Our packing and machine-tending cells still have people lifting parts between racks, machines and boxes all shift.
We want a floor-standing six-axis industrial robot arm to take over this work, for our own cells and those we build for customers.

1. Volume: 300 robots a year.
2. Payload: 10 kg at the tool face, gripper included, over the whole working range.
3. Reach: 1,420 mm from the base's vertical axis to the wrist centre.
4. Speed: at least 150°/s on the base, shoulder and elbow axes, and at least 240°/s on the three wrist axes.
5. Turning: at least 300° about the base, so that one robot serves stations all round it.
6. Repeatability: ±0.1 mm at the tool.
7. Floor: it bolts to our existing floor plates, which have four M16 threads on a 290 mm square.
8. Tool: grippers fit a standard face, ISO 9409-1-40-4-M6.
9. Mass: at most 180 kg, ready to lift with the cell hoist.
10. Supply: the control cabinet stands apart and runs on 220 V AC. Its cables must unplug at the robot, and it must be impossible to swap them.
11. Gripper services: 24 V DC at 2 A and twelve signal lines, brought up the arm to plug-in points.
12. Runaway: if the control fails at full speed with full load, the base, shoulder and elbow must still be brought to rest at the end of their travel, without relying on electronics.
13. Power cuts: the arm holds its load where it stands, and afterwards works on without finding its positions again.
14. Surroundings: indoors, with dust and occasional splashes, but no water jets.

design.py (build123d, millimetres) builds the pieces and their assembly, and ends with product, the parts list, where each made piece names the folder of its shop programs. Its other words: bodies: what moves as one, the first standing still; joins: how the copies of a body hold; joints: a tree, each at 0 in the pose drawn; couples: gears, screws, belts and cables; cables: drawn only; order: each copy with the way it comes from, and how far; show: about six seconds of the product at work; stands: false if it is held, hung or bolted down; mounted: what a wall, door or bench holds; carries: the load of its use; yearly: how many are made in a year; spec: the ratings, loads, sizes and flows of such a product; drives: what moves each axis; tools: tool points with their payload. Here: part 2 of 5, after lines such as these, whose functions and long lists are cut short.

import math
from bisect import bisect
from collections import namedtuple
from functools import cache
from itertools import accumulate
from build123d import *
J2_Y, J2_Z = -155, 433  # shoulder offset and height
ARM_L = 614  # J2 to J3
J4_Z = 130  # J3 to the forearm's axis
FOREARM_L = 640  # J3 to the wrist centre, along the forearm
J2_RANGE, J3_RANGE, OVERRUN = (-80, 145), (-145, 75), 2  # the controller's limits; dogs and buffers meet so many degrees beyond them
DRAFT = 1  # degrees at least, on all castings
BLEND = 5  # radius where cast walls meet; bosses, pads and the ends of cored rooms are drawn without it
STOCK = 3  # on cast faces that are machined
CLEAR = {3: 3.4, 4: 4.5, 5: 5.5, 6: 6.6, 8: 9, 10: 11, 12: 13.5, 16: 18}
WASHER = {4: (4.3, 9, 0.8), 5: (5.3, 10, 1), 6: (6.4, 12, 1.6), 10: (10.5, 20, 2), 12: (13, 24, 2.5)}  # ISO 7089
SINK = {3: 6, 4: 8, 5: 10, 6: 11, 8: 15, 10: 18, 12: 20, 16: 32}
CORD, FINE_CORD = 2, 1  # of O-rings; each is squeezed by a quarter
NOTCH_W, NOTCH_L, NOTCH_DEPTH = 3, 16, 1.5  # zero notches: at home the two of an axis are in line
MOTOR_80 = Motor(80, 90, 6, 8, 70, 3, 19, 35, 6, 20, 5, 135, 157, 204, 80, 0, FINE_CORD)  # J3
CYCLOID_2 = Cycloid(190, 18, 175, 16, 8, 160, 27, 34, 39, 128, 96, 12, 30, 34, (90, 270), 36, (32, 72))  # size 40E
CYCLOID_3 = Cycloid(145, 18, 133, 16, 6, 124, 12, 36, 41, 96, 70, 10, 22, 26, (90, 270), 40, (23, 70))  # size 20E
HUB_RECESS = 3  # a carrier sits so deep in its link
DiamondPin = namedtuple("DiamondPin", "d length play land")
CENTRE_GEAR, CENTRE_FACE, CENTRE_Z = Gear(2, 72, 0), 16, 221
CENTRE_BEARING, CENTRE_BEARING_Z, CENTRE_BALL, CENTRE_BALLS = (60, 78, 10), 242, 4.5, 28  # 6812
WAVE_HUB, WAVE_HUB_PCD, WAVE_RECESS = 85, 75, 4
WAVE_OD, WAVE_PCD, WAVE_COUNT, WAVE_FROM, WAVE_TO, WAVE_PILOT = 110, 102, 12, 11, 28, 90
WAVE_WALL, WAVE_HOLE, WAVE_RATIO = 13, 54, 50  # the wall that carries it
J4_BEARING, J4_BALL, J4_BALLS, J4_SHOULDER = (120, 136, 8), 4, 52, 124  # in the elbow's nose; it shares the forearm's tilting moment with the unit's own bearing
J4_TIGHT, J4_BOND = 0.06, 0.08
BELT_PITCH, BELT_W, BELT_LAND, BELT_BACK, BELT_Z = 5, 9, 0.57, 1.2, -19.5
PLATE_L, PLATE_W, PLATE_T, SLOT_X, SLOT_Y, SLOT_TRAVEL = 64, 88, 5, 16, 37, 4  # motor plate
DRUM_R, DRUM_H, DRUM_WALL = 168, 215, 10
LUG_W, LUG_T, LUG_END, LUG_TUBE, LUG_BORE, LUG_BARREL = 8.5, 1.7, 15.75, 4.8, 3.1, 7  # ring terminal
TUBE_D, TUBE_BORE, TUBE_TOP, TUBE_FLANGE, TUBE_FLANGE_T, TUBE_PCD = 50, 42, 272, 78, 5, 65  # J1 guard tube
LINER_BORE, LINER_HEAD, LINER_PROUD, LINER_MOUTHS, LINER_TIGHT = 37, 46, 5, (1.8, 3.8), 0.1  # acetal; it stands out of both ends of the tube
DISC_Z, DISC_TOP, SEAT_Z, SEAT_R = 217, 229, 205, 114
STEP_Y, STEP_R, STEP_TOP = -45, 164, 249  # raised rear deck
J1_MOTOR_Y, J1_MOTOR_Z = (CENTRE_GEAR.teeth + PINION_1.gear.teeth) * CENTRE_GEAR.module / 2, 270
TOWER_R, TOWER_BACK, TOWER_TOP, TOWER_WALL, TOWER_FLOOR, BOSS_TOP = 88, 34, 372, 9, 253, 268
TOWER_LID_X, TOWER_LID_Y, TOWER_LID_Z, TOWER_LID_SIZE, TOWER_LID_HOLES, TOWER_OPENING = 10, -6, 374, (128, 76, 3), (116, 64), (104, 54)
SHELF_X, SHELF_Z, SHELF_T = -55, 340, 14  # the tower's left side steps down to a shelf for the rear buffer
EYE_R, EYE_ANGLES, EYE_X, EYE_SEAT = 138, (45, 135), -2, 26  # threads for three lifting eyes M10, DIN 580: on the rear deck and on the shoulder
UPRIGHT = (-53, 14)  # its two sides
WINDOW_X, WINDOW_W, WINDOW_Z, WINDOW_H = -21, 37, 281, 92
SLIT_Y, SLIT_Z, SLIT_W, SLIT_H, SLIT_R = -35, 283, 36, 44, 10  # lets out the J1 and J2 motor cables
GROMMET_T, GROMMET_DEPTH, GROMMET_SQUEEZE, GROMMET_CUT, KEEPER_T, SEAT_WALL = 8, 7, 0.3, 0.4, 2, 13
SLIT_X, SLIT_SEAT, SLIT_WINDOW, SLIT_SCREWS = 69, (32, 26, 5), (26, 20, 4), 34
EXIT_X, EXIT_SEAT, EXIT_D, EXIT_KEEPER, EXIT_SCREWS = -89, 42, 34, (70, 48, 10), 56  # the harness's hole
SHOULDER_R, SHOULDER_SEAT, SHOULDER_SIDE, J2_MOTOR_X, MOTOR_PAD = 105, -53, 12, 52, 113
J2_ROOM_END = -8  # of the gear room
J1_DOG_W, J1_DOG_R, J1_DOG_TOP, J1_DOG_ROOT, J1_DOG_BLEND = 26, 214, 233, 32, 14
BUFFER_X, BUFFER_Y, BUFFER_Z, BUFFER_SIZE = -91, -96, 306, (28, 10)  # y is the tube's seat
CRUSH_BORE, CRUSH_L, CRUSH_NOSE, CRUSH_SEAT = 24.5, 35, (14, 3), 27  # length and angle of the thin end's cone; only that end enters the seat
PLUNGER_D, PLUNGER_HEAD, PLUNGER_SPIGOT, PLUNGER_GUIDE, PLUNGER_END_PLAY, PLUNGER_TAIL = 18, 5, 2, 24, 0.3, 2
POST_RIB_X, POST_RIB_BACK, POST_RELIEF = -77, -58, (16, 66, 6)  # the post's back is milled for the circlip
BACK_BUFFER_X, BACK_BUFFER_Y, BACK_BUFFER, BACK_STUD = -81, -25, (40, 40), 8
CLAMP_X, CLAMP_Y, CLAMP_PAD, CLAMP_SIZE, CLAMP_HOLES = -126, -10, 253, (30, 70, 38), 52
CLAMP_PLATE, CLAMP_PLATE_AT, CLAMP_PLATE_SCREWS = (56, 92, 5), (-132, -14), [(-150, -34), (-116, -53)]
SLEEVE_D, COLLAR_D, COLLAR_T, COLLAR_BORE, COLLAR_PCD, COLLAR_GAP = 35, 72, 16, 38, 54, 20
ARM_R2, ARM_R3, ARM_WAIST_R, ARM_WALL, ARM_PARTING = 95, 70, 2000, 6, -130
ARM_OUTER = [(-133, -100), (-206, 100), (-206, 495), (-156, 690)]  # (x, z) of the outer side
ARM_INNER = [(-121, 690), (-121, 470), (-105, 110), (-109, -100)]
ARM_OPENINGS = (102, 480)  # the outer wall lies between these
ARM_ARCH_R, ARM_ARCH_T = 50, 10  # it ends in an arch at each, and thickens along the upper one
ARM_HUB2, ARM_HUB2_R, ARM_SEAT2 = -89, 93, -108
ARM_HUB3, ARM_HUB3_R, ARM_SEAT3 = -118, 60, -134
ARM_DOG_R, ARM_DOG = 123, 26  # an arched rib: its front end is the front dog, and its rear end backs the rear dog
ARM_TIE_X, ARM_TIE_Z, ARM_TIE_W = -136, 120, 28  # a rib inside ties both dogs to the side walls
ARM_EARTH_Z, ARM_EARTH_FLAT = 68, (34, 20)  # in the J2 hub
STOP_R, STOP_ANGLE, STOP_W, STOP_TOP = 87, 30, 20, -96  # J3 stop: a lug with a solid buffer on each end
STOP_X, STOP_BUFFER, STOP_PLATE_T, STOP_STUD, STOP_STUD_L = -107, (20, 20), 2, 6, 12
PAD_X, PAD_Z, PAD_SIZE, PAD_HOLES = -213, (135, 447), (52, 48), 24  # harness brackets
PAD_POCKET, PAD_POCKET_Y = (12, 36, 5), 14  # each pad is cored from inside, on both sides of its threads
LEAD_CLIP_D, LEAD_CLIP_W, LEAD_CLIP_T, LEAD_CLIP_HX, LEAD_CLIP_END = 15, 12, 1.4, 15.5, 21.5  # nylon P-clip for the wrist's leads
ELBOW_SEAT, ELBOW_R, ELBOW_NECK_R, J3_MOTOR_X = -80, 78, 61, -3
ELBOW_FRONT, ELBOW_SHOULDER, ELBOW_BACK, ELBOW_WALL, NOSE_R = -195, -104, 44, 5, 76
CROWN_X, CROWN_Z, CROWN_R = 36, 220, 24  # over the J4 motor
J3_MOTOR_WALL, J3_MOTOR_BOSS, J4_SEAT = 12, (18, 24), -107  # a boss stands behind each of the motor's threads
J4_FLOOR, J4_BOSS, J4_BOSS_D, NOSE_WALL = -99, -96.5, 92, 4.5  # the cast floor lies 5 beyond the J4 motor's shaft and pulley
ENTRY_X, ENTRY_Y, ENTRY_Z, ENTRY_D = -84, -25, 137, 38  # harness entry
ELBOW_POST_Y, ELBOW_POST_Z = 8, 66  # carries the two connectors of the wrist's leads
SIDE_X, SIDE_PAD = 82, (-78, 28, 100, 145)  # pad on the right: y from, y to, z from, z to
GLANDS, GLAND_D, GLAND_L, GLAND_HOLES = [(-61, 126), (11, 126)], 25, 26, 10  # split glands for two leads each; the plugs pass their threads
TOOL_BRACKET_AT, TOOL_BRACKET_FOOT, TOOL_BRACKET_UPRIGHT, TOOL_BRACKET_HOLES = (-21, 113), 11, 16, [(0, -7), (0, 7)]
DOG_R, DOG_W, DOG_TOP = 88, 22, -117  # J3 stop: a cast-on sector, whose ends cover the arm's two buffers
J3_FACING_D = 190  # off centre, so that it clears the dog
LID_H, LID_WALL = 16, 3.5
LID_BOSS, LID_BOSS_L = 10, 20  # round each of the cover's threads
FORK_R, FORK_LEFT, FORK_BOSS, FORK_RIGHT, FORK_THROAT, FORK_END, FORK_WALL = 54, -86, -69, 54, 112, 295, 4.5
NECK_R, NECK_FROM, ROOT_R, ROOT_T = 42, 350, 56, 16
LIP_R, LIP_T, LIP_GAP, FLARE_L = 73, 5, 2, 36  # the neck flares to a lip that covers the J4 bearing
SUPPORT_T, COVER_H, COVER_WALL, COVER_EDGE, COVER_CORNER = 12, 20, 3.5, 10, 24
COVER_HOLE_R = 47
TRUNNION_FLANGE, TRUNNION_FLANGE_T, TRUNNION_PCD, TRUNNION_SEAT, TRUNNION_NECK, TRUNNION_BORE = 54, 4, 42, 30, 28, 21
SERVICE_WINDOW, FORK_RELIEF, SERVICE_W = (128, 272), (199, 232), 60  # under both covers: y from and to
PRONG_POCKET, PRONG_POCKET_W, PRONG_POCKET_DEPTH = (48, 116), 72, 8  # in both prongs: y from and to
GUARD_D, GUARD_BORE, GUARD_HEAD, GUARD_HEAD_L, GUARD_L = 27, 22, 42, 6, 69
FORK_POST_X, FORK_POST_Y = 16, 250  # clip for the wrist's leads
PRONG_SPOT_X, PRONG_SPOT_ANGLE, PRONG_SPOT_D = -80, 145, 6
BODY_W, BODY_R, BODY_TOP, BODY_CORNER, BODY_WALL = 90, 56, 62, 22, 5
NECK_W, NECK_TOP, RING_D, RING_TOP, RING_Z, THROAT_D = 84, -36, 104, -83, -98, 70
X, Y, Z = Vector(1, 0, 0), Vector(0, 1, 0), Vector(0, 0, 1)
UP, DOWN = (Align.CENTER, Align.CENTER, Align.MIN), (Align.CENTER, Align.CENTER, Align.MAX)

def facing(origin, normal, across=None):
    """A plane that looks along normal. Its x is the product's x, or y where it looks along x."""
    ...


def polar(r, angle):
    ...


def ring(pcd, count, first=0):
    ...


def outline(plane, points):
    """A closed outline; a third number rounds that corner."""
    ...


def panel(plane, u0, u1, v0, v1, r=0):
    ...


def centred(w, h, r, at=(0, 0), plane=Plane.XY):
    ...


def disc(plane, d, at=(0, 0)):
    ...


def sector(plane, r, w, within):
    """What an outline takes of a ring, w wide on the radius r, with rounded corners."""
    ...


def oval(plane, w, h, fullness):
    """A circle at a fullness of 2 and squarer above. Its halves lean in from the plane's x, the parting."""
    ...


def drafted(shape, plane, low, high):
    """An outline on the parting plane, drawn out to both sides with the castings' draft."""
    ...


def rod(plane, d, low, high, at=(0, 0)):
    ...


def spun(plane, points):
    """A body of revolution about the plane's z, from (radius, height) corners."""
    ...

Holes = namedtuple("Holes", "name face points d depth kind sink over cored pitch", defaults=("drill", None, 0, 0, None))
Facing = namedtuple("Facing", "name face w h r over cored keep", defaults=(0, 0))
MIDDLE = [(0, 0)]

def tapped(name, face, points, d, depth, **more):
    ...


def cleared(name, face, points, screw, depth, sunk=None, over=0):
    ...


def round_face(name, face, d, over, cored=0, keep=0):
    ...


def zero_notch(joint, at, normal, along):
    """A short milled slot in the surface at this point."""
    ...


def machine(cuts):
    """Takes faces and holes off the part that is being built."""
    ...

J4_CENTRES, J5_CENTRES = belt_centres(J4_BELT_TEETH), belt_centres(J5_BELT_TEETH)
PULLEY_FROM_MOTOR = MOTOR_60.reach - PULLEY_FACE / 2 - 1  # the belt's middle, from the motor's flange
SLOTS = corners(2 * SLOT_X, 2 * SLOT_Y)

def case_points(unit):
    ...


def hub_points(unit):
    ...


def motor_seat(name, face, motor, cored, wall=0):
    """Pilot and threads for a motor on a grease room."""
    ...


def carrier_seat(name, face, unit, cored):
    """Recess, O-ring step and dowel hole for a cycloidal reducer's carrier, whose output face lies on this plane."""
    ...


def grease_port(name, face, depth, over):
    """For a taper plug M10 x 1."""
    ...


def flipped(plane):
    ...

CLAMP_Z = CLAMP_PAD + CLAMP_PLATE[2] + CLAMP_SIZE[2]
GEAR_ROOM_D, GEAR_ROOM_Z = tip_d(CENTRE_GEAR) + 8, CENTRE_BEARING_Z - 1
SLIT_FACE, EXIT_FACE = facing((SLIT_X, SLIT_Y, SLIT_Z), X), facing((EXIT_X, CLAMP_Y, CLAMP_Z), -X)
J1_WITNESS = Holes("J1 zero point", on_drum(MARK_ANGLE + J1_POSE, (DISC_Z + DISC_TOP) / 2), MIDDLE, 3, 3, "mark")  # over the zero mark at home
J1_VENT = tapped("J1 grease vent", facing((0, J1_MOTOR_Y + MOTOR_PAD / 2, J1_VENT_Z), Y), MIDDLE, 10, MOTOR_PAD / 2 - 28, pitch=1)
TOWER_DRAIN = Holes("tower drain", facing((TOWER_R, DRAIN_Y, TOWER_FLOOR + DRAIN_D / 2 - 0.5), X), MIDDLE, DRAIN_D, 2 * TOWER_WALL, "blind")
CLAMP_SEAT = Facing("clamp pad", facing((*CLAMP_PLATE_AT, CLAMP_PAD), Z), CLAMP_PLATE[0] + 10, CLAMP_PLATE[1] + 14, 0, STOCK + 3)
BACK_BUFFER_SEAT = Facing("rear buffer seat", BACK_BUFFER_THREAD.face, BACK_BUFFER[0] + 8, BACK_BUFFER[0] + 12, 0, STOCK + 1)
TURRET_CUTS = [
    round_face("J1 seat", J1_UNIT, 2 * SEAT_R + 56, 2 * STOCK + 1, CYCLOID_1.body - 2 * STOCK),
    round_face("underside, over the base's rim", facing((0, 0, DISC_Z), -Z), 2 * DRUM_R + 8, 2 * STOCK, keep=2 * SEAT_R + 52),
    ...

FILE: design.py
@cache
def turret_blank():
    """Disc, deck, cable tower, upright and shoulder housing, parted in the arm's plane."""
    part, far = Plane.YZ, DRUM_R + 4
    across = lambda points, low=-far, high=far: drafted(outline(part, points), part, low, high)
    box = lambda y0, y1, z0, z1, r=0: [(y0, z0, r), (y1, z0, r), (y1, z1, r), (y0, z1, r)]

    def round_to(radius, points, high=far, low=-far):
        with BuildPart() as block:
            add(across(points, low, high))
            add(rod(Plane.XY, 2 * radius, SEAT_Z - 20, TOWER_TOP + 20), mode=Mode.INTERSECT)
        return block.part

    with BuildPart() as deck:
        add(spun(Plane.XY, [(0, DISC_Z), (STEP_R, DISC_Z), (STEP_R, STEP_TOP + 0.5, 2 * BLEND), (0, STEP_TOP + 0.5)]))
        add(across([(STEP_Y, DISC_Z + 2), (far + 4, DISC_Z + 2), (far + 4, STEP_TOP), (STEP_Y, STEP_TOP, 6)]), mode=Mode.INTERSECT)
    with BuildPart() as turret:
        add(round_to(DRUM_R, box(-far - 4, far + 4, DISC_Z - STOCK - 2, DISC_TOP + 1.5)))
        add(deck.part)
        fillet(turret.edges(Select.NEW), BLEND - 2)
        front, rear, top = CLAMP_PLATE_AT[1] - 48, CLAMP_PLATE_AT[1] + 48, CLAMP_PAD + STOCK + 2
        add(round_to(STEP_R - 1, [(front - 12, DISC_Z + 3), (rear, DISC_Z + 3), (rear, top), (front, top), (front, DISC_TOP + 1.2, 8), (front - 12, DISC_TOP + 1.2)], 0))  # the clamp's pad
        add(round_to(SEAT_R, box(-far, far, SEAT_Z - 2 * STOCK + 1, DISC_Z + 6)))
        with BuildPart():  # tower
            for top, left in (SHELF_Z - 1, -far), (TOWER_TOP, SHELF_X):
                add(round_to(TOWER_R, [(-far, DISC_Z + 4), (TOWER_BACK, DISC_Z + 4), (TOWER_BACK, top, 4), (-far, top)], low=left))
        fillet(turret.edges(Select.NEW), BLEND - 1)
        with BuildPart():  # under the J1 pinion
            add(across(box(0, far, SEAT_Z - 2 * STOCK + 1.5, DISC_Z + 6)))
            add(rod(Plane.XY, 80, SEAT_Z - 20, DISC_TOP, (0, J1_MOTOR_Y)), mode=Mode.INTERSECT)
        with BuildPart():  # J1 motor pad
            add(across(box(TOWER_BACK - 10, J1_MOTOR_Y + MOTOR_PAD / 2, DISC_TOP, J1_MOTOR_Z + STOCK + 1)))
            extrude(panel(Plane.XY.offset(DISC_Z), -MOTOR_PAD / 2, MOTOR_PAD / 2, 0, J1_MOTOR_Y + MOTOR_PAD / 2 + 1, 12), amount=80, mode=Mode.INTERSECT)
        with BuildPart() as upright:  # meets disc, tower and shoulder without blends
            add(across([(2 - DRUM_R, DISC_Z + 5), (-60, DISC_Z + 5), (-60, TOWER_TOP - 10), (J2_Y + 90, J2_Z), (J2_Y - 80, J2_Z - 50), (J2_Y - 42, J2_Z - 104, 60), (6 - DRUM_R, DISC_TOP + 16, 30)], UPRIGHT[0] - 2, UPRIGHT[1]))
            fillet([e for e in upright.edges() if abs(e.center().X - WINDOW_X) > 30 and e.center().Y < J2_Y + 5 and e.bounding_box().size.X < 1], BLEND)
        slope = math.tan(math.radians(DRAFT))
        with BuildPart() as shoulder:
            add(spun(facing((0, J2_Y, J2_Z), X), [(0, SHOULDER_SEAT - STOCK), (SHOULDER_R + (SHOULDER_SEAT - STOCK) * slope, SHOULDER_SEAT - STOCK), (SHOULDER_R, 0),
                                                   (SHOULDER_R - SHOULDER_SIDE * slope, SHOULDER_SIDE, 5), (0, SHOULDER_SIDE)]))
            add(across(box(J2_Y - MOTOR_PAD / 2, J2_Y + MOTOR_PAD / 2, J2_Z - MOTOR_PAD / 2, J2_Z + MOTOR_PAD / 2, 12), 0, J2_MOTOR_X + STOCK))
            fillet(shoulder.edges(Select.NEW), BLEND)
        with BuildPart():  # gusset over the motor pad
            add(across(box(J2_Y - 7, J2_Y + 7, J2_Z, J2_Z + 100), 0, 40))
            extrude(outline(Plane.XZ, [(0, J2_Z), (32, J2_Z), (32, J2_Z + 52), (6, J2_Z + 98), (0, J2_Z + 98)]), amount=200, mode=Mode.INTERSECT)
        add(across(box(BUFFER_Y - 3, BUFFER_Y + PLUNGER_GUIDE + STOCK + 1, BUFFER_Z - 26, BUFFER_Z + 20, 3), BUFFER_X - 17, 0))
        fillet(turret.edges(Select.NEW), BLEND)
        add(across([(BUFFER_Y - 6, DISC_Z + 6), (POST_RIB_BACK, DISC_Z + 6), (POST_RIB_BACK, BUFFER_Z - 10), (BUFFER_Y + 6, BUFFER_Z - 10),
                    (BUFFER_Y + 6, DISC_TOP + 1.2, 8), (BUFFER_Y - 6, DISC_TOP + 1.2)], POST_RIB_X, 0))  # rib under the buffer's post
        lid_x, lid_y = TOWER_LID_SIZE[0] / 2, TOWER_LID_SIZE[1] / 2
        add(across(box(TOWER_LID_Y - lid_y, TOWER_LID_Y + lid_y, TOWER_TOP - 10, TOWER_LID_Z + STOCK + 0.5), TOWER_LID_X - lid_x, TOWER_LID_X + lid_x))  # the lid's pad
        ear, pad_y, pad_z = BACK_BUFFER[0] / 2 + 2, EXIT_KEEPER[0] / 2 + 3, EXIT_KEEPER[1] / 2 + 2
        add(across(box(BACK_BUFFER_Y - ear, BACK_BUFFER_Y + ear, CLAMP_Z + pad_z, SHELF_Z + STOCK + 1, 3), BACK_BUFFER_X - ear, 0))  # ear for the rear buffer
        add(across(box(CLAMP_Y - pad_y, CLAMP_Y + pad_y, CLAMP_Z - pad_z, CLAMP_Z + pad_z + 6, 10), EXIT_X - STOCK, 0))  # pad of the harness's hole
        with BuildPart():  # J1 stop dog, blended into the disc
            add(across([(-J1_DOG_R - 2, DISC_Z - STOCK), (8 - DRUM_R, DISC_Z - STOCK), (8 - DRUM_R, J1_DOG_TOP, 3), (-J1_DOG_R - 2, J1_DOG_TOP, 6)], -J1_DOG_ROOT, J1_DOG_ROOT))
            side = [(J1_DOG_ROOT - 3, 18 - DRUM_R, 0), (J1_DOG_ROOT - 3, 4 - DRUM_R, 0), (J1_DOG_ROOT / 2, 1 - DRUM_R, J1_DOG_BLEND), (J1_DOG_W / 2, -J1_DOG_R, 12)]
            extrude(outline(Plane.XY.offset(SEAT_Z), side + [(-x, y, r) for x, y, r in side[::-1]]), amount=40, mode=Mode.INTERSECT)
    return turret.part


@cache
def turret_cores():
    """J1 gear room with the tower's room and its windows; J2 gear room; the upright's pocket; the hollows under the deck."""
    inner, hole = TOWER_R - TOWER_WALL, TUBE_D / 2 + 3
    with BuildPart() as middle:
        add(spun(Plane.XY, [(0, SEAT_Z - 40), (GEAR_ROOM_D / 2, SEAT_Z - 40), (GEAR_ROOM_D / 2, GEAR_ROOM_Z + 1, 3), (CENTRE_BEARING[1] / 2 + 12, GEAR_ROOM_Z + 1),
                            (CENTRE_BEARING[1] / 2 + 8, GEAR_ROOM_Z - STOCK), (hole, GEAR_ROOM_Z - STOCK), (hole, TUBE_TOP + 2 * LINER_PROUD), (0, TUBE_TOP + 2 * LINER_PROUD)]))
        with BuildPart():
            add(spun(facing((0, 0, 0), Z, Y), [(0, BOSS_TOP), (CENTRE_BEARING[1] / 2 + 7, BOSS_TOP, 3), (CENTRE_BEARING[1] / 2 + 9, TOWER_FLOOR, 3), (inner, TOWER_FLOOR, 4), (inner, TOWER_TOP - 4), (0, TOWER_TOP - 4)]))
            extrude(panel(Plane.XY.offset(TOWER_FLOOR - 1), -TOWER_R, TOWER_R, -TOWER_R, TOWER_BACK - TOWER_WALL), amount=TOWER_TOP - TOWER_FLOOR - 8, mode=Mode.INTERSECT)
        extrude(panel(Plane.YZ.offset(SLIT_X - SEAT_WALL), SLIT_Y - SLIT_W / 2 - 6, SLIT_Y + SLIT_W / 2 + 6, TOWER_FLOOR - 4, SLIT_Z + SLIT_H / 2 + 6, 4), amount=30, mode=Mode.SUBTRACT)  # frame of the slit
        extrude(panel(Plane.XY.offset(TOWER_FLOOR - 1), -TOWER_R, EXIT_X + SEAT_WALL, -TOWER_R, TOWER_R), amount=SHELF_Z - TOWER_FLOOR, mode=Mode.SUBTRACT)  # wall of the harness's hole
        extrude(panel(Plane.XZ, -TOWER_R, SHELF_X + TOWER_WALL, SHELF_Z - SHELF_T, TOWER_TOP, BLEND), amount=TOWER_R, both=True, mode=Mode.SUBTRACT)  # shelf
        extrude(centred(*TOWER_OPENING, 12, (TOWER_LID_X, TOWER_LID_Y), Plane.XY.offset(TOWER_TOP - 12)), amount=45)
        add(rod(Plane.XY, 60, CENTRE_Z - 6, J1_MOTOR_Z + 35, (0, J1_MOTOR_Y)))
        extrude(centred(SLIT_WINDOW[0] - 2 * STOCK, SLIT_WINDOW[1] - 2 * STOCK, 3, plane=SLIT_FACE.offset(-2 * SEAT_WALL)), amount=60)
        extrude(centred(SLIT_W - 2 * STOCK, SLIT_H - 2 * STOCK, SLIT_R - STOCK, plane=SLIT_FACE.offset(STOCK)), amount=40)
        add(rod(EXIT_FACE, EXIT_D - 2 * STOCK, -2 * SEAT_WALL, 20))
    with BuildPart() as shoulder:
        bore = CYCLOID_2.body / 2 - STOCK
        add(spun(facing((0, J2_Y, J2_Z), X), [(0, SHOULDER_SEAT - 40), (bore, SHOULDER_SEAT - 40), (bore, J2_ROOM_END, 6), (42, J2_ROOM_END), (42, J2_MOTOR_X + 40), (0, J2_MOTOR_X + 40)]))
    with BuildPart() as pocket:
        extrude(panel(facing((0, -TOWER_R - 2, 0), -Y), WINDOW_X - WINDOW_W / 2, WINDOW_X + WINDOW_W / 2, WINDOW_Z - WINDOW_H / 2, WINDOW_Z + WINDOW_H / 2, 8), amount=150)
    hollows = []
    for first, eye in zip((2, 122), EYE_ANGLES):
        with BuildPart() as hollow:
            revolve(panel(Plane.XZ.rotated((0, 0, first)), SEAT_R + 4, STEP_R - 9, SEAT_Z - 30, STEP_TOP - 12, 5), Axis.Z, 56 if first < 90 else 40)
            add(rod(Plane.XY, EYE_SEAT - 2, DISC_Z + 1, STEP_TOP, polar(EYE_R, eye)), mode=Mode.SUBTRACT)
        hollows.append(hollow.part)
    return [middle.part, shoulder.part, pocket.part, *hollows]


def make_turret():
    with BuildPart() as turret:
        add(turret_blank())
        add(turret_cores(), mode=Mode.SUBTRACT)
        machine([CLAMP_SEAT, BACK_BUFFER_SEAT, *TURRET_CUTS, J1_VENT, J1_WITNESS, TOWER_DRAIN])
    return turret.part


# ---------------------------------------------------------------- lower arm

ARM_FACE2, ARM_FACE3 = facing((ARM_HUB2 - HUB_RECESS, 0, 0), X), facing((ARM_HUB3 - HUB_RECESS, 0, ARM_L), X)

PAD_FACES = [facing((PAD_X, 0, z), -X, Y * way) for z, way in zip(PAD_Z, (1, -1))]  # y of each looks to its opening
PAD_POINTS = [(0, -PAD_HOLES / 2), (0, PAD_HOLES / 2)]


def hub_holes(joint, face, unit, wall):
    """For the carrier's screws, which stand on washers, and for the grease vent in their middle."""
    holes = Holes(f"{joint} carrier screw holes", face, hub_points(unit), CLEAR[unit.hub_screw], wall, "drill", (WASHER[unit.hub_screw][1] + 2, 0), STOCK)
    return holes, grease_port(f"{joint} grease vent", face, wall - HUB_RECESS - 0.75 * CORD, STOCK)


def stop_face(way):
    """One end of the J3 stop's lug, which leans with its draft, at the buffer's axis."""
    angle, lean = way * STOP_ANGLE - 90, math.radians(DRAFT)
    out, along = Vector(0, *polar(1, angle)), Vector(0, *polar(way, angle + 90))
    return Plane(Vector(STOP_X, 0, ARM_L) + out * STOP_R - along * (STOP_X - ARM_PARTING) * math.tan(lean), out, along * math.cos(lean) + X * math.sin(lean))


J2_CARRIER_HOLES, J2_VENT = hub_holes("J2", facing((ARM_SEAT2, 0, 0), -X), CYCLOID_2, ARM_HUB2 - ARM_SEAT2)
J3_CARRIER_HOLES, J3_VENT = hub_holes("J3", facing((ARM_SEAT3, 0, ARM_L), -X), CYCLOID_3, ARM_HUB3 - ARM_SEAT3)
ARM_EARTH_THREAD = tapped("earth thread", facing((ARM_SEAT2, 0, ARM_EARTH_Z), -X), MIDDLE, 5, 10.5)
STOP_THREADS = [tapped("J3 buffer thread", stop_face(way), MIDDLE, STOP_STUD, STOP_STUD_L + 2) for way in (-1, 1)]
FRONT_DOG = Rot(0, 0, -OVERRUN - J2_RANGE[1]) * Pos(BUFFER_Y - CRUSH_L - PLUNGER_HEAD - BUFFER_SIZE[1] - J2_Y, BUFFER_Z - J2_Z)  # its face, flat on the front buffer
BACK_DOG_W, BACK_DOG_X = BACK_BUFFER[0] + 2, BACK_BUFFER_X + BACK_BUFFER[0] / 2
BACK_DOG = Rot(0, 0, OVERRUN - J2_RANGE[0]) * Pos(BACK_BUFFER_Y - J2_Y, SHELF_Z + BACK_BUFFER[1] + BACK_BUFFER[0] / 2 - J2_Z)  # its middle, flat on the rear buffer
PAD_THREADS = [tapped("bracket threads", face, PAD_POINTS, 6, 11) for face in PAD_FACES]
ARM_CUTS = [
    round_face("J2 hub face", ARM_FACE2.offset(HUB_RECESS), 2 * ARM_HUB2_R + 6, STOCK + 1),
    round_face("J3 hub face", ARM_FACE3.offset(HUB_RECESS), 2 * ARM_HUB3_R + 10, STOCK + 1),
    *carrier_seat("J2", ARM_FACE2, CYCLOID_2, 0), *carrier_seat("J3", ARM_FACE3, CYCLOID_3, 0),
    *[Facing("bracket pad", face, PAD_SIZE[0] + 10, PAD_SIZE[1] + 10, 0, STOCK) for face in PAD_FACES],
    Facing("earth flat", facing((ARM_SEAT2, LUG_END / 2, ARM_EARTH_Z), -X), *ARM_EARTH_FLAT, 5, STOCK),
    zero_notch("J2", (ARM_HUB2, 0, ARM_DOG_R - ARM_DOG / 2), X, Z),  # over the pointer
    zero_notch("J3", (STOP_TOP, 0, ARM_L - STOP_R - STOP_W / 4), X, Z),
    J2_CARRIER_HOLES, J3_CARRIER_HOLES, J2_VENT, J3_VENT, ARM_EARTH_THREAD, *PAD_THREADS]


def arm_side(plane, inset=0):
    """The arm from the side: two hubs, and a waisted arc that touches both."""
    a, b = ARM_R2 + ARM_WAIST_R, ARM_R3 + ARM_WAIST_R
    z = (a * a - b * b + ARM_L ** 2) / (2 * ARM_L)
    centre, top = Vector(math.sqrt(a * a - z * z), z), Vector(0, ARM_L)
    low, high = centre * ((ARM_R2 - inset) / a), top + (centre - top) * ((ARM_R3 - inset) / b)
    with BuildSketch(plane) as side:
        with BuildLine():
            for way in (1, -1):
                ThreePointArc((way * low.X, low.Y), (way * (centre.X - ARM_WAIST_R - inset), z), (way * high.X, high.Y))
            ThreePointArc(low, (0, inset - ARM_R2), (-low.X, low.Y))
            ThreePointArc(high, (0, ARM_L + ARM_R3 - inset), (-high.X, high.Y))
        make_face()
    return side.sketch


@cache
def arm_blank():
    """A box beam between two cups, parted along its length."""
    part = Plane.YZ.offset(ARM_PARTING)
    boss = lambda shape, top: drafted(shape, part, 0, top - ARM_PARTING)
    with BuildPart() as arm:
        add(drafted(arm_side(part), part, -90, 40))
        front = [ARM_OUTER[0], (*ARM_OUTER[1], 120), (*ARM_OUTER[2], 120), ARM_OUTER[3], ARM_INNER[0], (*ARM_INNER[1], 600), (*ARM_INNER[2], 300), ARM_INNER[3]]
        extrude(outline(Plane.XZ, front), amount=2 * ARM_R2, both=True, mode=Mode.INTERSECT)
        rim = lambda way: [e for e in arm.edges() if way * (e.center().X - ARM_PARTING) > 1 and sum(abs(f.normal_at().X) > 0.5 for f in arm.faces() if e in f.edges()) == 1]
        fillet(rim(1), 8)
        fillet(rim(-1), 4)
        add(boss(disc(part, 2 * ARM_HUB2_R + 1), ARM_HUB2 + STOCK))
        add(boss(disc(part, 2 * ARM_HUB3_R, (0, ARM_L)), ARM_HUB3 + STOCK))
        dog_ends = [tuple((FRONT_DOG * Pos(0, way * ARM_DOG_R)).position)[:2] for way in (1, -1)] + [tuple(BACK_DOG.position * 2)[:2]]
        add(boss(sector(part, ARM_DOG_R, ARM_DOG + 1, dog_ends), ARM_HUB2))
        with BuildSketch(part, mode=Mode.PRIVATE) as back_dog:
            with Locations(BACK_DOG):
                RectangleRounded(BACK_DOG_W, BACK_DOG_W, 4)
        add(boss(back_dog.sketch, BACK_DOG_X))
        lug_ends = [(0, 0), *(polar(2 * STOP_R, -90 + way * STOP_ANGLE) for way in (-1, 1))]
        add(boss(sector(part.shift_origin((ARM_PARTING, 0, ARM_L)), STOP_R, STOP_W + 1, lug_ends), STOP_TOP))  # backs the J3 buffers
        for z in PAD_Z:
            add(drafted(panel(part, -PAD_SIZE[0] / 2 - 1, PAD_SIZE[0] / 2 + 1, z - PAD_SIZE[1] / 2 - 1, z + PAD_SIZE[1] / 2 + 1, 7), part, PAD_X - 2 - ARM_PARTING, 0))
    return arm.part


@cache
def arm_core():
    """The harness's way through the beam, open to the outside at both hubs."""
    outer, floor2, floor3 = ARM_OUTER[1][0] + ARM_WALL, ARM_SEAT2 - 2, ARM_SEAT3 - 2
    (low, high), side = ARM_OPENINGS, Plane.YZ.offset(-250)
    with BuildSketch(side) as openings:
        add(arm_side(Plane.XY, ARM_WALL + 1))
        add(panel(Plane.XY, -ARM_R2, ARM_R2, low, high), mode=Mode.SUBTRACT)
        fillet(openings.vertices().filter_by_position(Axis.Y, low - 1, high + 1), ARM_ARCH_R)
    with BuildPart() as wall:  # the outer wall, its edges rounded for the harness
        inside = [(ARM_OUTER[0][0] + ARM_WALL, ARM_OUTER[0][1]), (outer, ARM_OUTER[1][1], 120), (outer, high, 120), (ARM_OUTER[3][0] + ARM_ARCH_T, ARM_OUTER[3][1])]
        extrude(outline(Plane.XZ, [(-260, -100), *inside, (-260, 690)]), amount=ARM_R2 + 10, both=True)
        extrude(openings.sketch, amount=150, mode=Mode.SUBTRACT)
        fillet([e for e in wall.edges(Select.LAST) if e.bounding_box().min.X > outer - 1], 3)
    with BuildPart() as pocket:
        extrude(centred(*PAD_POCKET, plane=Plane.YZ.offset(PAD_X + ARM_WALL)), amount=outer - PAD_X)
        fillet(pocket.faces().sort_by(Axis.X)[0].edges(), 3)
    with BuildPart() as room:
        extrude(arm_side(side, ARM_WALL + 1), amount=150)
        extrude(outline(Plane.XZ, [(-250, -110), (-250, 700), (floor3, 700), (floor3, 525, 40),
                                   (ARM_INNER[1][0] - ARM_WALL, 470, 60), (ARM_INNER[2][0] - ARM_WALL, 110, 60), (floor2, 70, 60), (floor2, -110)]), amount=2 * ARM_R2, both=True, mode=Mode.INTERSECT)
        add(wall.part, mode=Mode.SUBTRACT)
        with Locations([(0, way * PAD_POCKET_Y, z) for z in PAD_Z for way in (-1, 1)]):
            add(pocket.part)
        tie = [(ARM_HUB2, -ARM_R2), (floor2 - 8, -ARM_R2), (ARM_TIE_X, 0, 60), (ARM_TIE_X, ARM_R2), (ARM_HUB2, ARM_R2)]
        extrude(outline(Plane.XY.offset(ARM_TIE_Z), tie), amount=ARM_TIE_W / 2, both=True, mode=Mode.SUBTRACT)
    return room.part


def make_lower_arm():
    with BuildPart() as arm:
        add(arm_blank())
        add(arm_core(), mode=Mode.SUBTRACT)
        machine(ARM_CUTS + STOP_THREADS)
    return arm.part


# ---------------------------------------------------------------- elbow

J3_UNIT, J3_MOTOR_FACE = facing((ELBOW_SEAT, 0, 0), -X), facing((J3_MOTOR_X, 0, 0), X)
J4_UNIT = facing((0, J4_SEAT, J4_Z), -Y, Z)
J4_MOTOR_Y = J4_SEAT - BELT_Z + PULLEY_FROM_MOTOR
J4_MOTOR = facing((0, J4_MOTOR_Y, J4_Z + J4_CENTRES), -Y, Z)
ENTRY_FACE, SIDE_FACE, LID_FACE = facing((ENTRY_X, ENTRY_Y, ENTRY_Z), -X), facing((SIDE_X, 0, 0), X), facing((0, ELBOW_BACK, 0), Y, -X)
LID_POINTS = [(way * u, v) for way in (-1, 1) for u, v in ((polar(ELBOW_R - 9, -50)[0], J4_Z + polar(ELBOW_R - 9, -50)[1]), (ELBOW_R - 15, J4_Z + 40), (CROWN_X - 8, CROWN_Z + CROWN_R - 7.5))]
COLLAR_POINTS = ring(COLLAR_PCD, 2, 90)
DOG_ANGLES = 270 - J3_RANGE[1] - OVERRUN - STOP_ANGLE, STOP_ANGLE + OVERRUN - J3_RANGE[0] - 90  # of the lug's two ends when their buffers touch the dog
J3_FACING = J3_UNIT.shift_origin((ELBOW_SEAT, *polar(DOG_R - DOG_W / 2 - STOCK - J3_FACING_D / 2, sum(DOG_ANGLES) / 2)))
NOSE_FACE, NOSE_L = facing((0, ELBOW_FRONT, J4_Z), -Y), J4_SEAT - ELBOW_FRONT
NOSE_END_R, J4_LAND = NOSE_R - 2, J4_BEARING[2] + 3  # the nose narrows with its draft
WAVE_HUB_POINTS, WAVE_POINTS = ring(WAVE_HUB_PCD, WAVE_COUNT, 15), ring(WAVE_PCD, WAVE_COUNT, 15)

J3_CASE_THREADS = tapped("J3 case threads", J3_UNIT, case_points(CYCLOID_3), CYCLOID_3.screw, 14)
J4_HUB_HOLES = cleared("J4 hub screw holes", facing((0, J4_BOSS, J4_Z), Y, Z), WAVE_HUB_POINTS, 4, J4_BOSS - J4_SEAT, 2)
J4_PLATE_THREADS = tapped("J4 motor plate threads", flipped(J4_MOTOR.offset(PLATE_T)), SLOTS, 5, 10)
COLLAR_THREADS = tapped("entry clamp threads", ENTRY_FACE, COLLAR_POINTS, 5, 11)
TOOL_BRACKET_THREADS = tapped("tool bracket threads", facing((SIDE_X, *TOOL_BRACKET_AT), X, -Y), TOOL_BRACKET_HOLES, 5, 10)
GLAND_THREADS = tapped("gland threads", SIDE_FACE, GLANDS, GLAND_D, 14, pitch=1.5)
ELBOW_POST_THREAD = tapped("clip thread", facing((0, ELBOW_POST_Y, ELBOW_POST_Z), Y, -Z), MIDDLE, 5, 10, sink=(15, 0), over=STOCK)
LID_THREADS = tapped("cover threads", LID_FACE, LID_POINTS, 4, 10)
J3_INLET = grease_port("J3 grease inlet", facing((-30, 0, 2 - ELBOW_NECK_R), -Z), 12, 4)
ELBOW_CUTS = [
    round_face("J3 seat", J3_FACING, J3_FACING_D, STOCK + 1, CYCLOID_3.body / 2),
    Holes("J3 spigot bore", J3_UNIT, MIDDLE, CYCLOID_3.body, CYCLOID_3.spigot + 1, "seat", cored=CYCLOID_3.body - 2 * STOCK),
    round_face("harness entry", ENTRY_FACE, COLLAR_D + 5, STOCK + 2),
    Holes("harness hole", ENTRY_FACE, MIDDLE, ENTRY_D, 22, "pocket"),
    Facing("J3 motor seat", J3_MOTOR_FACE, MOTOR_80.frame + 4, MOTOR_80.frame + 4, 8, 22, 56),
    *motor_seat("J3 motor", J3_MOTOR_FACE, MOTOR_80, 56, J3_MOTOR_WALL),
    Facing("side pad", facing((SIDE_X, sum(SIDE_PAD[:2]) / 2, sum(SIDE_PAD[2:]) / 2), X), SIDE_PAD[1] - SIDE_PAD[0] + 10, SIDE_PAD[3] - SIDE_PAD[2] + 10, 0, STOCK + 2),
    round_face("nose", NOSE_FACE, 2 * NOSE_R + 6, STOCK + 1, J4_BEARING[1] - 2 * STOCK),
    Holes("J4 bearing seat", NOSE_FACE, MIDDLE, J4_BEARING[1] + J4_BOND, J4_LAND + 2 * STOCK, "seat", cored=J4_BEARING[1] - 2 * STOCK),
    round_face("J4 boss", J4_UNIT.offset(WAVE_RECESS), WAVE_OD + 2, STOCK + 1, WAVE_HOLE),
    Holes("J4 hub recess", J4_UNIT.offset(WAVE_RECESS), MIDDLE, WAVE_HUB, WAVE_RECESS, "seat", cored=WAVE_HOLE),
    round_face("cover face", facing((0, ELBOW_BACK, J4_Z), Y), 2 * ELBOW_R + 4, STOCK + 1, 2 * ELBOW_R - 40),
    Facing("cover face at the crown", facing((0, ELBOW_BACK, (J4_Z + CROWN_Z + CROWN_R) / 2), Y), 2 * ELBOW_R + 10, CROWN_Z + CROWN_R - J4_Z + 10, 0, STOCK + 1),
    Facing("J4 motor plate seat", J4_PLATE_THREADS.face, PLATE_L - 4, PLATE_W + 6, 10, STOCK + 1),
    zero_notch("J3", (ELBOW_SEAT, 0, 5 - ELBOW_R - NOTCH_L / 2), -X, Z), zero_notch("J4", (NOSE_END_R, ELBOW_FRONT + NOTCH_L / 4, J4_Z), X, Y),
    J3_CASE_THREADS, J4_HUB_HOLES, J4_PLATE_THREADS, COLLAR_THREADS, TOOL_BRACKET_THREADS, GLAND_THREADS, ELBOW_POST_THREAD, LID_THREADS, J3_INLET]


def elbow_section(plane, inset=0):
    """Round about J4, with a crown over its motor."""
    big, small = ELBOW_R - inset, CROWN_R - inset
    lean = math.degrees(math.atan2(CROWN_Z - J4_Z, CROWN_X) - math.acos((ELBOW_R - CROWN_R) / math.hypot(CROWN_X, CROWN_Z - J4_Z)))
    low, (high, mid, top) = Vector(0, J4_Z) + polar(big, lean), (Vector(CROWN_X, CROWN_Z) + polar(small, angle) for angle in (lean, 50, 90))
    left = lambda p: (-p.X, p.Y)
    with BuildSketch(plane) as section:
        with BuildLine():
            ThreePointArc(left(low), (0, J4_Z - big), low)
            Line(low, high)
            ThreePointArc(high, mid, top)
            Line(top, left(top))
            ThreePointArc(left(top), left(mid), left(high))
            Line(left(high), left(low))
        make_face()
    return section.sketch


@cache
def elbow_blank():
    """The J4 housing on a wedge over the J3 housing, parted across the forearm's axis."""
    part, side = Plane.XZ, ELBOW_SEAT - STOCK
    with BuildPart() as elbow:
        add(drafted(elbow_section(part), part, -ELBOW_BACK - STOCK, -ELBOW_SHOULDER))
        fillet(elbow.faces().sort_by(Axis.Y)[0].edges(), 8)
        add(spun(facing((0, 0, J4_Z), -Y), [(0, 60), (NOSE_R + 0.5, 60), (NOSE_END_R, STOCK - ELBOW_FRONT), (0, STOCK - ELBOW_FRONT)]))
        with BuildPart():  # J3 housing and the wedge
            add(spun(Plane.YZ, [(0, side - 2), (ELBOW_R, side - 2), (ELBOW_R, ELBOW_SEAT + 22, 6), (ELBOW_NECK_R, ELBOW_SEAT + 44, 10), (ELBOW_NECK_R, 30), (0, 30)]))
            extrude(outline(Plane.YZ.offset(side - 2), [(-50, -32), (30, -32), (38, J4_Z), (-116, J4_Z), (-116, 66, 20)]), amount=120)
            add(drafted(outline(part, [(side - 0.5, -90), (-10, -90), (17, 75), (0, 125), (-60, 125), (side - 0.5, 112, 10)]), part, -90, 120), mode=Mode.INTERSECT)
        with BuildPart():  # harness entry, drawn out to the parting
            r = COLLAR_D / 2 + 1
            extrude(outline(Plane.YZ.offset(ENTRY_X - 10), [(ENTRY_Y - r, ENTRY_Z - r, r - 1), (ENTRY_Y + r, ENTRY_Z - r, 10), (ENTRY_Y + r, ENTRY_Z + r, 10), (ENTRY_Y - r, ENTRY_Z + r, r - 1)]), amount=50)
            add(drafted(panel(part, ENTRY_X - STOCK, -50, ENTRY_Z - r + 0.2, ENTRY_Z + r - 0.2), part, -20, 70), mode=Mode.INTERSECT)
        add(drafted(panel(part, 50, SIDE_X + STOCK, *SIDE_PAD[2:], 2), part, -SIDE_PAD[1], -SIDE_PAD[0]))
        buffer_end = lambda k, r: tuple(Vector(polar(r, DOG_ANGLES[k])) + polar(STOP_BUFFER[1], DOG_ANGLES[k] + 180 * k - 90))[:2]
        foot = Plane.YZ.offset(ELBOW_SEAT + 1)
        add(drafted(sector(foot, DOG_R, DOG_W + 1, [buffer_end(0, 50), buffer_end(0, 150), buffer_end(1, 150), buffer_end(1, 50)]), foot, DOG_TOP - foot.origin.X, 0))  # J3 stop dog
    return elbow.part


@cache
def elbow_cores():
    """The J4 room and the J3 gear room."""
    floor, back = J4_FLOOR, lambda y: Plane.XZ.offset(-y)
    with BuildPart() as room:
        extrude(elbow_section(back(floor), ELBOW_WALL + 1), amount=floor - ELBOW_BACK - 40)
        fillet(room.faces().sort_by(Axis.Y)[0].edges(), BLEND - 1)
        extrude(disc(back(floor), J4_BOSS_D, (0, J4_Z)), amount=floor - J4_BOSS, mode=Mode.SUBTRACT)
        extrude(outline(Plane.YZ.offset(-60), [(floor + 1, 100), (floor + 1, 53, 8), (-68, 10, 6), (-52, 45, 10), (-25, 66, 8), (-25, 100)]), amount=60)  # hollows the wedge
        extrude(outline(Plane.YZ.offset(-75), [(floor + 1, 112), (floor + 1, 66, 6), (-50, 66, 6), (-38, 76, 4), (-38, 96, 4), (-60, 112)]), amount=30)
        for way in (-1, 1):  # ledges for the motor plate
            extrude(panel(back(floor), way * (SLOT_Y - 7), way * ELBOW_R, J4_Z + J4_CENTRES - SLOT_X - 8, J4_Z + J4_CENTRES + SLOT_X + 8, 4), amount=floor - J4_MOTOR_Y + PLATE_T - STOCK, mode=Mode.SUBTRACT)
        for u, v in LID_POINTS:  # bosses for the cover's screws; the upper four run on as ribs to the floor, through which the crown's risers feed them
            foot = floor if v > J4_Z else ELBOW_BACK - LID_BOSS_L
            extrude(disc(back(foot), LID_BOSS, (u, v)), amount=foot - ELBOW_BACK - STOCK - 1, mode=Mode.SUBTRACT)
        extrude(panel(back(ELBOW_POST_Y - 16), -6.5, 6.5, J4_Z - ELBOW_R, ELBOW_POST_Z + 6.5, 6), amount=-15 - STOCK, mode=Mode.SUBTRACT)  # post for the clips
        land = J4_BEARING[1] / 2 - STOCK
        add(spun(J4_UNIT, [(0, -WAVE_WALL - 2), (WAVE_HOLE / 2, -WAVE_WALL - 2), (WAVE_HOLE / 2, WAVE_RECESS + STOCK), (WAVE_OD / 2 - 2, WAVE_RECESS + STOCK), (WAVE_OD / 2, WAVE_RECESS - 2),
                           (NOSE_R - NOSE_WALL - 1, WAVE_RECESS - 2, 3), (NOSE_END_R - NOSE_WALL, NOSE_L - J4_LAND - 4), (land, NOSE_L - J4_LAND), (land, NOSE_L + 40), (0, NOSE_L + 40)]))
    with BuildPart() as gears:
        bore = CYCLOID_3.body / 2 - STOCK
        add(spun(Plane.YZ, [(0, ELBOW_SEAT - 40), (bore, ELBOW_SEAT - 40), (bore, ELBOW_SEAT + 26, 6), (49, ELBOW_SEAT + 42, 6), (49, J3_MOTOR_X - J3_MOTOR_WALL, 5), (28, J3_MOTOR_X - J3_MOTOR_WALL), (28, 45), (0, 45)]))
        r, deep = J3_MOTOR_BOSS[0] / 2, J3_MOTOR_BOSS[1]
        for at in ring(MOTOR_80.pcd, 4, 45):
            add(spun(facing((J3_MOTOR_X, *at), -X), [(0, 0), (r, 0), (r, deep, 3), (0, deep)]), mode=Mode.SUBTRACT)
    return [room.part, gears.part]


def make_elbow_housing():
    with BuildPart() as elbow:
        add(elbow_blank())
        add(elbow_cores(), mode=Mode.SUBTRACT)
        machine(ELBOW_CUTS)
    return elbow.part


def cover_cuts(points, screw, height, size):
    """Joint face and sunk screw holes of a cover that stands on z = 0."""
    middle, w, h = size
    return [Facing("joint face", facing((0, middle, 0), -Z), w + 10, h + 10, 0, STOCK),
            cleared("screw holes", facing((0, 0, height), Z), points, screw, height, height - 8)]


def cover_shapes(rim, hollow, points, screw, height, wall, edge):
    """A cover, parted at its joint face, and the hollow in it, which leaves a boss at each screw."""
    with BuildPart() as dish:
        extrude(hollow, amount=height - wall + STOCK - 1, dir=Z, taper=2 * DRAFT)
        fillet(dish.faces().sort_by(Axis.Z)[-1].edges(), edge - wall)
        for at in points:
            with Locations((*at, 1 - STOCK)):
                Cone(SINK[screw] / 2 + 2, SINK[screw] / 2 + 3, height, align=UP, mode=Mode.SUBTRACT)
    with BuildPart() as cover:
        extrude(rim, amount=height + STOCK - 1, dir=Z, taper=2 * DRAFT)
        fillet(cover.faces().sort_by(Axis.Z)[-1].edges(), edge)
    return cover.part, dish.part


def dished(shapes, cuts):
    with BuildPart() as cover:
        add(shapes[0])
        add(shapes[1], mode=Mode.SUBTRACT)
        machine(cuts)
    return cover.part


COVER_PARTING = Plane.XY.offset(1 - STOCK)
LID_CUTS = cover_cuts(LID_POINTS, 4, LID_H, ((J4_Z - ELBOW_R + CROWN_Z + CROWN_R) / 2, 2 * ELBOW_R, CROWN_Z + CROWN_R - J4_Z + ELBOW_R))


@cache
def elbow_cover_shapes():
    return cover_shapes(elbow_section(COVER_PARTING, 1), elbow_section(COVER_PARTING, 1 + LID_WALL), LID_POINTS, 4, LID_H, LID_WALL, 12)


def make_elbow_cover():
    return dished(elbow_cover_shapes(), LID_CUTS)


# ---------------------------------------------------------------- forearm

ROOT_Y = FOREARM_L + J4_SEAT - WAVE_TO
ROOT_FACE = facing((0, ROOT_Y, 0), Y, Z)
LIP_Y, JOURNAL_Y = FOREARM_L + ELBOW_FRONT - LIP_GAP, FOREARM_L + ELBOW_FRONT + 1  # the lip's back, and the J4 bearing's shoulder
JOURNAL_FACE = facing((0, JOURNAL_Y, 0), Y, Z)
J5_UNIT = facing((FORK_BOSS - WAVE_RECESS, 0, 0), X)
J5_MOTOR = facing((J5_UNIT.origin.X + BELT_Z + PULLEY_FROM_MOTOR, J5_CENTRES, 0), -X)
LEFT_COVER, RIGHT_COVER = facing((FORK_LEFT, 0, 0), -X, Z), facing((FORK_RIGHT + SUPPORT_T, 0, 0), X, -Z)  # y of both runs back
SUPPORT_FACE = RIGHT_COVER.offset(-SUPPORT_T)
COVER_POINTS = [(way * u, v) for way in (-1, 1) for u, v in (polar(COVER_HOLE_R, -50), (COVER_HOLE_R, 40), (COVER_HOLE_R, 112), (COVER_HOLE_R, 218), (COVER_HOLE_R - 19, FORK_END - 7))]
SUPPORT_POINTS = [(way * 40, y) for way in (-1, 1) for y in (132, 190, 262)]
SUPPORT_DOWELS = [(40, 160), (-40, 240)]
SUPPORT_DOWEL = (6, 16)
SUPPORT_PIN = DiamondPin(*SUPPORT_DOWEL, 0.02, 1)  # in the rear hole; it clocks the support arm about the round dowel in the front one
PRONG_POCKET_SIZE = (PRONG_POCKET_W, PRONG_POCKET[1] - PRONG_POCKET[0])

J4_FLANGE_THREADS = tapped("J4 flange threads", ROOT_FACE, WAVE_POINTS, 4, 10)
J5_HUB_HOLES = cleared("J5 hub screw holes", flipped(J5_UNIT.offset(-WAVE_WALL)), WAVE_HUB_POINTS, 4, WAVE_WALL, 4.5)
J5_PLATE_THREADS = tapped("J5 motor plate threads", J5_MOTOR, SLOTS, 5, 10)
LEFT_COVER_THREADS = tapped("cover threads", LEFT_COVER, COVER_POINTS, 4, 9)
SUPPORT_THREADS = tapped("support arm threads", SUPPORT_FACE, SUPPORT_POINTS, 6, 12)
FORK_POST_THREAD = tapped("clip thread", facing((FORK_POST_X, FORK_POST_Y, -LEAD_CLIP_HX), X, -Z), MIDDLE, 5, 9)
PRONG_SPOT = Holes("spot on the prong", facing((PRONG_SPOT_X, *polar(FORK_R, PRONG_SPOT_ANGLE)), Vector(0, *polar(1, PRONG_SPOT_ANGLE))), MIDDLE, PRONG_SPOT_D, 1.5, "mark")
J4_JOURNAL = round_face("J4 bearing journal", JOURNAL_FACE, 2 * LIP_R + 20, 2 * J4_LAND, keep=J4_BEARING[0] + J4_TIGHT)

FOREARM_CUTS = [
    Facing("left face", facing((FORK_LEFT, (FORK_END - FORK_R) / 2, 0), -X), FORK_END + FORK_R + 10, 2 * FORK_R + 10, 0, STOCK + 1),
    Facing("J5 motor plate pocket", J5_MOTOR.shift_origin(J5_MOTOR.origin + Y * 6), PLATE_L + 20, PLATE_W + 2, 6, J5_MOTOR.origin.X - FORK_LEFT, 2 * (SLOT_Y - 6)),
    Facing("right face", facing((FORK_RIGHT, (FORK_END + FORK_THROAT) / 2, 0), X), FORK_END - FORK_THROAT + 10, 2 * FORK_R + 10, 0, STOCK + 1),
    Facing("prong pocket", facing((FORK_LEFT + PRONG_POCKET_DEPTH, sum(PRONG_POCKET) / 2, 0), -X, Z), *PRONG_POCKET_SIZE, 10, PRONG_POCKET_DEPTH),
    round_face("J5 boss", J5_UNIT.offset(WAVE_RECESS), 2 * FORK_R + 4, STOCK + 1, WAVE_HOLE),
    Holes("J5 hub recess", J5_UNIT.offset(WAVE_RECESS), MIDDLE, WAVE_HUB, WAVE_RECESS, "seat", cored=WAVE_HOLE),
    Holes("dowel holes", SUPPORT_FACE, SUPPORT_DOWELS, SUPPORT_DOWEL[0], SUPPORT_DOWEL[1] / 2 + 1.5, "ream"),
    round_face("root face", ROOT_FACE, 2 * ROOT_R + 6, STOCK + 2, GUARD_HEAD - 2 * STOCK),
    Holes("J4 pilot recess", ROOT_FACE, MIDDLE, WAVE_PILOT, WAVE_RECESS + 0.5, "seat", cored=GUARD_HEAD - 2 * STOCK),
    Holes("guard tube seat", ROOT_FACE.offset(-WAVE_RECESS - 0.5), MIDDLE, GUARD_HEAD, GUARD_HEAD_L, "seat", cored=GUARD_HEAD - 2 * STOCK),
    Facing("clip seat", FORK_POST_THREAD.face.shift_origin((FORK_POST_X, FORK_POST_Y, -8)), 40, 20, 8, STOCK),
    J4_JOURNAL, round_face("back of the lip", JOURNAL_FACE.offset(LIP_Y - JOURNAL_Y), 2 * LIP_R + 20, JOURNAL_Y - LIP_Y, keep=J4_SHOULDER),
    zero_notch("J4", (LIP_R, LIP_Y - NOTCH_L / 4, 0), X, Y),
    J4_FLANGE_THREADS, J5_HUB_HOLES, J5_PLATE_THREADS, LEFT_COVER_THREADS, SUPPORT_THREADS, FORK_POST_THREAD]


def fork_side(plane, inset=0):
    """The fork and its covers from the side; y runs back from J5."""
    r, corner = FORK_R - inset, COVER_CORNER - inset
    with BuildSketch(plane) as side:
        Polygon((-r, 0), (r, 0), (r, FORK_END - inset), (-r, FORK_END - inset), align=None)
        fillet(side.vertices().group_by(Axis.Y)[-1], corner)
        Circle(r)
    return side.sketch


@cache
def forearm_blank():
    """Root with its journal, neck, motor box and the fork's left prong, parted along the axis."""
    part, left, right, prong = Plane.XY, FORK_LEFT - STOCK, FORK_RIGHT + STOCK, FORK_BOSS - 2
    back = lambda y, x=0: facing((x, y, 0), Y)
    middle = (FORK_LEFT + FORK_RIGHT) / 2
    with BuildPart() as forearm:
        extrude(fork_side(facing((left - 1, 0, 0), X, -Z)), amount=right - left + 2)
        add(drafted(outline(part, [(left, -FORK_R - 4), (prong, -FORK_R - 4), (prong, FORK_THROAT - 40, 30), (prong + 14, FORK_THROAT, 10), (right, FORK_THROAT),
                                   (right, FORK_END), (left, FORK_END)]), part, -FORK_R - 1, FORK_R + 1), mode=Mode.INTERSECT)
        with BuildPart():  # boss for the J5 reducer
            add(rod(Plane.YZ, 2 * FORK_R - 2, FORK_LEFT, FORK_BOSS + 10))
            add(drafted(panel(part, FORK_LEFT, FORK_BOSS + STOCK, -80, 80), part, -FORK_R, FORK_R), mode=Mode.INTERSECT)
        loft([oval(back(FORK_END - 12, middle), 134, 104, 3), oval(back(FORK_END + 16, middle * 0.7), 120, 99, 2.8),
              oval(back(NECK_FROM - 12, middle * 0.15), 94, 90, 2.2), oval(back(NECK_FROM + 8), 2 * NECK_R - 3, 2 * NECK_R - 3, 2)])
        journal, lip = J4_BEARING[0] / 2 + STOCK, LIP_Y - LIP_T
        with BuildPart():  # neck, lip and root; the cone behind the journal leads the bearing on
            add(spun(back(0), [(0, FORK_END + 10), (NECK_R, FORK_END + 10), (NECK_R, lip - FLARE_L, 40), (ROOT_R, lip - 1, 4), (LIP_R, lip, 2), (LIP_R, JOURNAL_Y), (journal, JOURNAL_Y + 1),
                               (journal, JOURNAL_Y + J4_BEARING[2]), (ROOT_R, JOURNAL_Y + 2 * J4_LAND), (ROOT_R, ROOT_Y + 10), (0, ROOT_Y + 10)]))
            add(drafted(panel(part, -100, 100, FORK_END, ROOT_Y + STOCK + 1), part, -LIP_R - 2, LIP_R + 2), mode=Mode.INTERSECT)
        ribs = [(4 - LIP_R, lip + 2), (4 - NECK_R, lip - FLARE_L - 20), (NECK_R - 4, lip - FLARE_L - 20), (LIP_R - 4, lip + 2)]
        add(drafted(outline(part, ribs), part, -4, 4))
        with BuildPart():
            extrude(outline(part.rotated((0, 90, 0)), ribs), amount=5, both=True)
            add(drafted(panel(part, -4.5, 4.5, FORK_END, ROOT_Y), part, -LIP_R, LIP_R), mode=Mode.INTERSECT)
    return forearm.part


@cache
def forearm_cores():
    """The cable way and motor room with its two windows, and the hole for the J5 pulley."""
    bore, barrel, high, window = NECK_R - FORK_WALL, ROOT_R - FORK_WALL, FORK_R - FORK_WALL, SLOT_Y - 6
    back = lambda y, x=0: facing((x, y, 0), Y)
    left, right = FORK_LEFT + 13, FORK_RIGHT - 15
    with BuildPart() as room:
        extrude(panel(back(FORK_THROAT + FORK_WALL + 1), left, right, -high, high, 6), amount=FORK_END - FORK_THROAT - 2 * FORK_WALL - 14)
        for way in (-1, 1):  # ledges for the motor plate
            extrude(panel(Plane.YZ.offset(left), FORK_THROAT, J5_CENTRES + PLATE_L / 2, way * window, way * FORK_R), amount=J5_MOTOR.origin.X - left + 14, mode=Mode.SUBTRACT)
        extrude(panel(Plane.YZ.offset(FORK_LEFT - 35), *SERVICE_WINDOW, -window, window, 5), amount=70)
        extrude(panel(Plane.YZ.offset(right - 5), FORK_THROAT + 14, FORK_END - 22, -window - 1, window + 1, 8), amount=55)
        extrude(panel(Plane.YZ.offset(right - 5), *FORK_RELIEF, 1 - high, high - 1, 5), amount=FORK_RIGHT - right - 1)  # thins the right side between the support arm's screws
        extrude(panel(Plane.YZ.offset(FORK_POST_X - 14), FORK_POST_Y - 6, FORK_POST_Y + 6, -FORK_R, 4, 4), amount=13 + STOCK, mode=Mode.SUBTRACT)  # post for the clip
        loft([oval(back(FORK_END - 24, (left + right) / 2), 109, 93, 3), oval(back(FORK_END + 14, -11), 108, 89, 2.8),
              oval(back(NECK_FROM - 14, -2), 83, 80, 2.2), oval(back(NECK_FROM + 8), 2 * bore - 3, 2 * bore - 3, 2)])
        add(spun(back(0), [(0, FORK_END + 10), (bore, FORK_END + 10), (bore, LIP_Y - LIP_T - FLARE_L + 2, 40), (barrel, LIP_Y - 2, 10), (barrel, ROOT_Y - ROOT_T - 2, 3), (bore + 6, ROOT_Y - ROOT_T, 2), (bore + 4, ROOT_Y - 10, 2),
                           (GUARD_HEAD / 2 + 8, ROOT_Y - 10), (GUARD_HEAD / 2 + 4, ROOT_Y - ROOT_T), (GUARD_HEAD / 2 - STOCK, ROOT_Y - ROOT_T), (GUARD_HEAD / 2 - STOCK, ROOT_Y + 40), (0, ROOT_Y + 40)]))
    return [room.part, rod(Plane.YZ, WAVE_HOLE, FORK_LEFT - 30, FORK_BOSS + 30)]


def make_forearm():
    with BuildPart() as forearm:
        add(forearm_blank())
        add(forearm_cores(), mode=Mode.SUBTRACT)
        machine([*FOREARM_CUTS, PRONG_SPOT])
    return forearm.part


COVER_CUTS = cover_cuts(COVER_POINTS, 4, COVER_H, ((FORK_END - FORK_R) / 2, 2 * FORK_R, FORK_END + FORK_R))


@cache
def wrist_cover_shapes():
    return cover_shapes(fork_side(COVER_PARTING), fork_side(COVER_PARTING, COVER_WALL), COVER_POINTS, 4, COVER_H, COVER_WALL, COVER_EDGE)


def make_wrist_cover():
    """Moulded in ABS; the mould forms its joint face and screw holes too."""
    return dished(wrist_cover_shapes(), COVER_CUTS)


SUPPORT_TOP = Plane.XY.offset(SUPPORT_T)
SUPPORT_HOLES = cleared("screw holes", SUPPORT_TOP, SUPPORT_POINTS, 6, SUPPORT_T, 6.5)
RIGHT_COVER_THREADS = tapped("cover threads", SUPPORT_TOP, COVER_POINTS, 4, SUPPORT_T)
TRUNNION_THREADS = tapped("trunnion threads", SUPPORT_TOP.offset(-TRUNNION_FLANGE_T), ring(TRUNNION_PCD, 4, 45), 4, SUPPORT_T - TRUNNION_FLANGE_T)
SUPPORT_CUTS = [
    round_face("trunnion flange recess", TRUNNION_THREADS.face, TRUNNION_FLANGE + 1, TRUNNION_FLANGE_T),
    Holes("trunnion seat", TRUNNION_THREADS.face, MIDDLE, TRUNNION_SEAT, SUPPORT_T - TRUNNION_FLANGE_T + 0.5, "seat"),
    Facing("window for plugs and J6 cables", facing((0, sum(SERVICE_WINDOW) / 2, -0.5), Z), SERVICE_W, SERVICE_WINDOW[1] - SERVICE_WINDOW[0], 10, SUPPORT_T + 0.5),
    Facing("prong pocket", facing((0, sum(PRONG_POCKET) / 2, SUPPORT_T - PRONG_POCKET_DEPTH), Z), *PRONG_POCKET_SIZE, 10, PRONG_POCKET_DEPTH),
    Holes("dowel holes", SUPPORT_TOP, SUPPORT_DOWELS, SUPPORT_DOWEL[0], SUPPORT_T, "ream"),
    zero_notch("J5", (FORK_R - NOTCH_L / 4, 0, 0), -Z, X),
    SUPPORT_HOLES, RIGHT_COVER_THREADS, TRUNNION_THREADS]


def make_support_arm():
    with BuildPart() as arm:
        extrude(fork_side(Plane.XY), amount=SUPPORT_T)
        machine(SUPPORT_CUTS)
    return arm.part


# ---------------------------------------------------------------- wrist body

BODY_LEFT, BODY_RIGHT, RING_FACE = facing((-BODY_W / 2, 0, 0), -X), facing((BODY_W / 2, 0, 0), X), facing((0, 0, RING_Z), -Z)
J5_FLANGE_THREADS = tapped("J5 flange threads", BODY_LEFT, WAVE_POINTS, 4, 10)
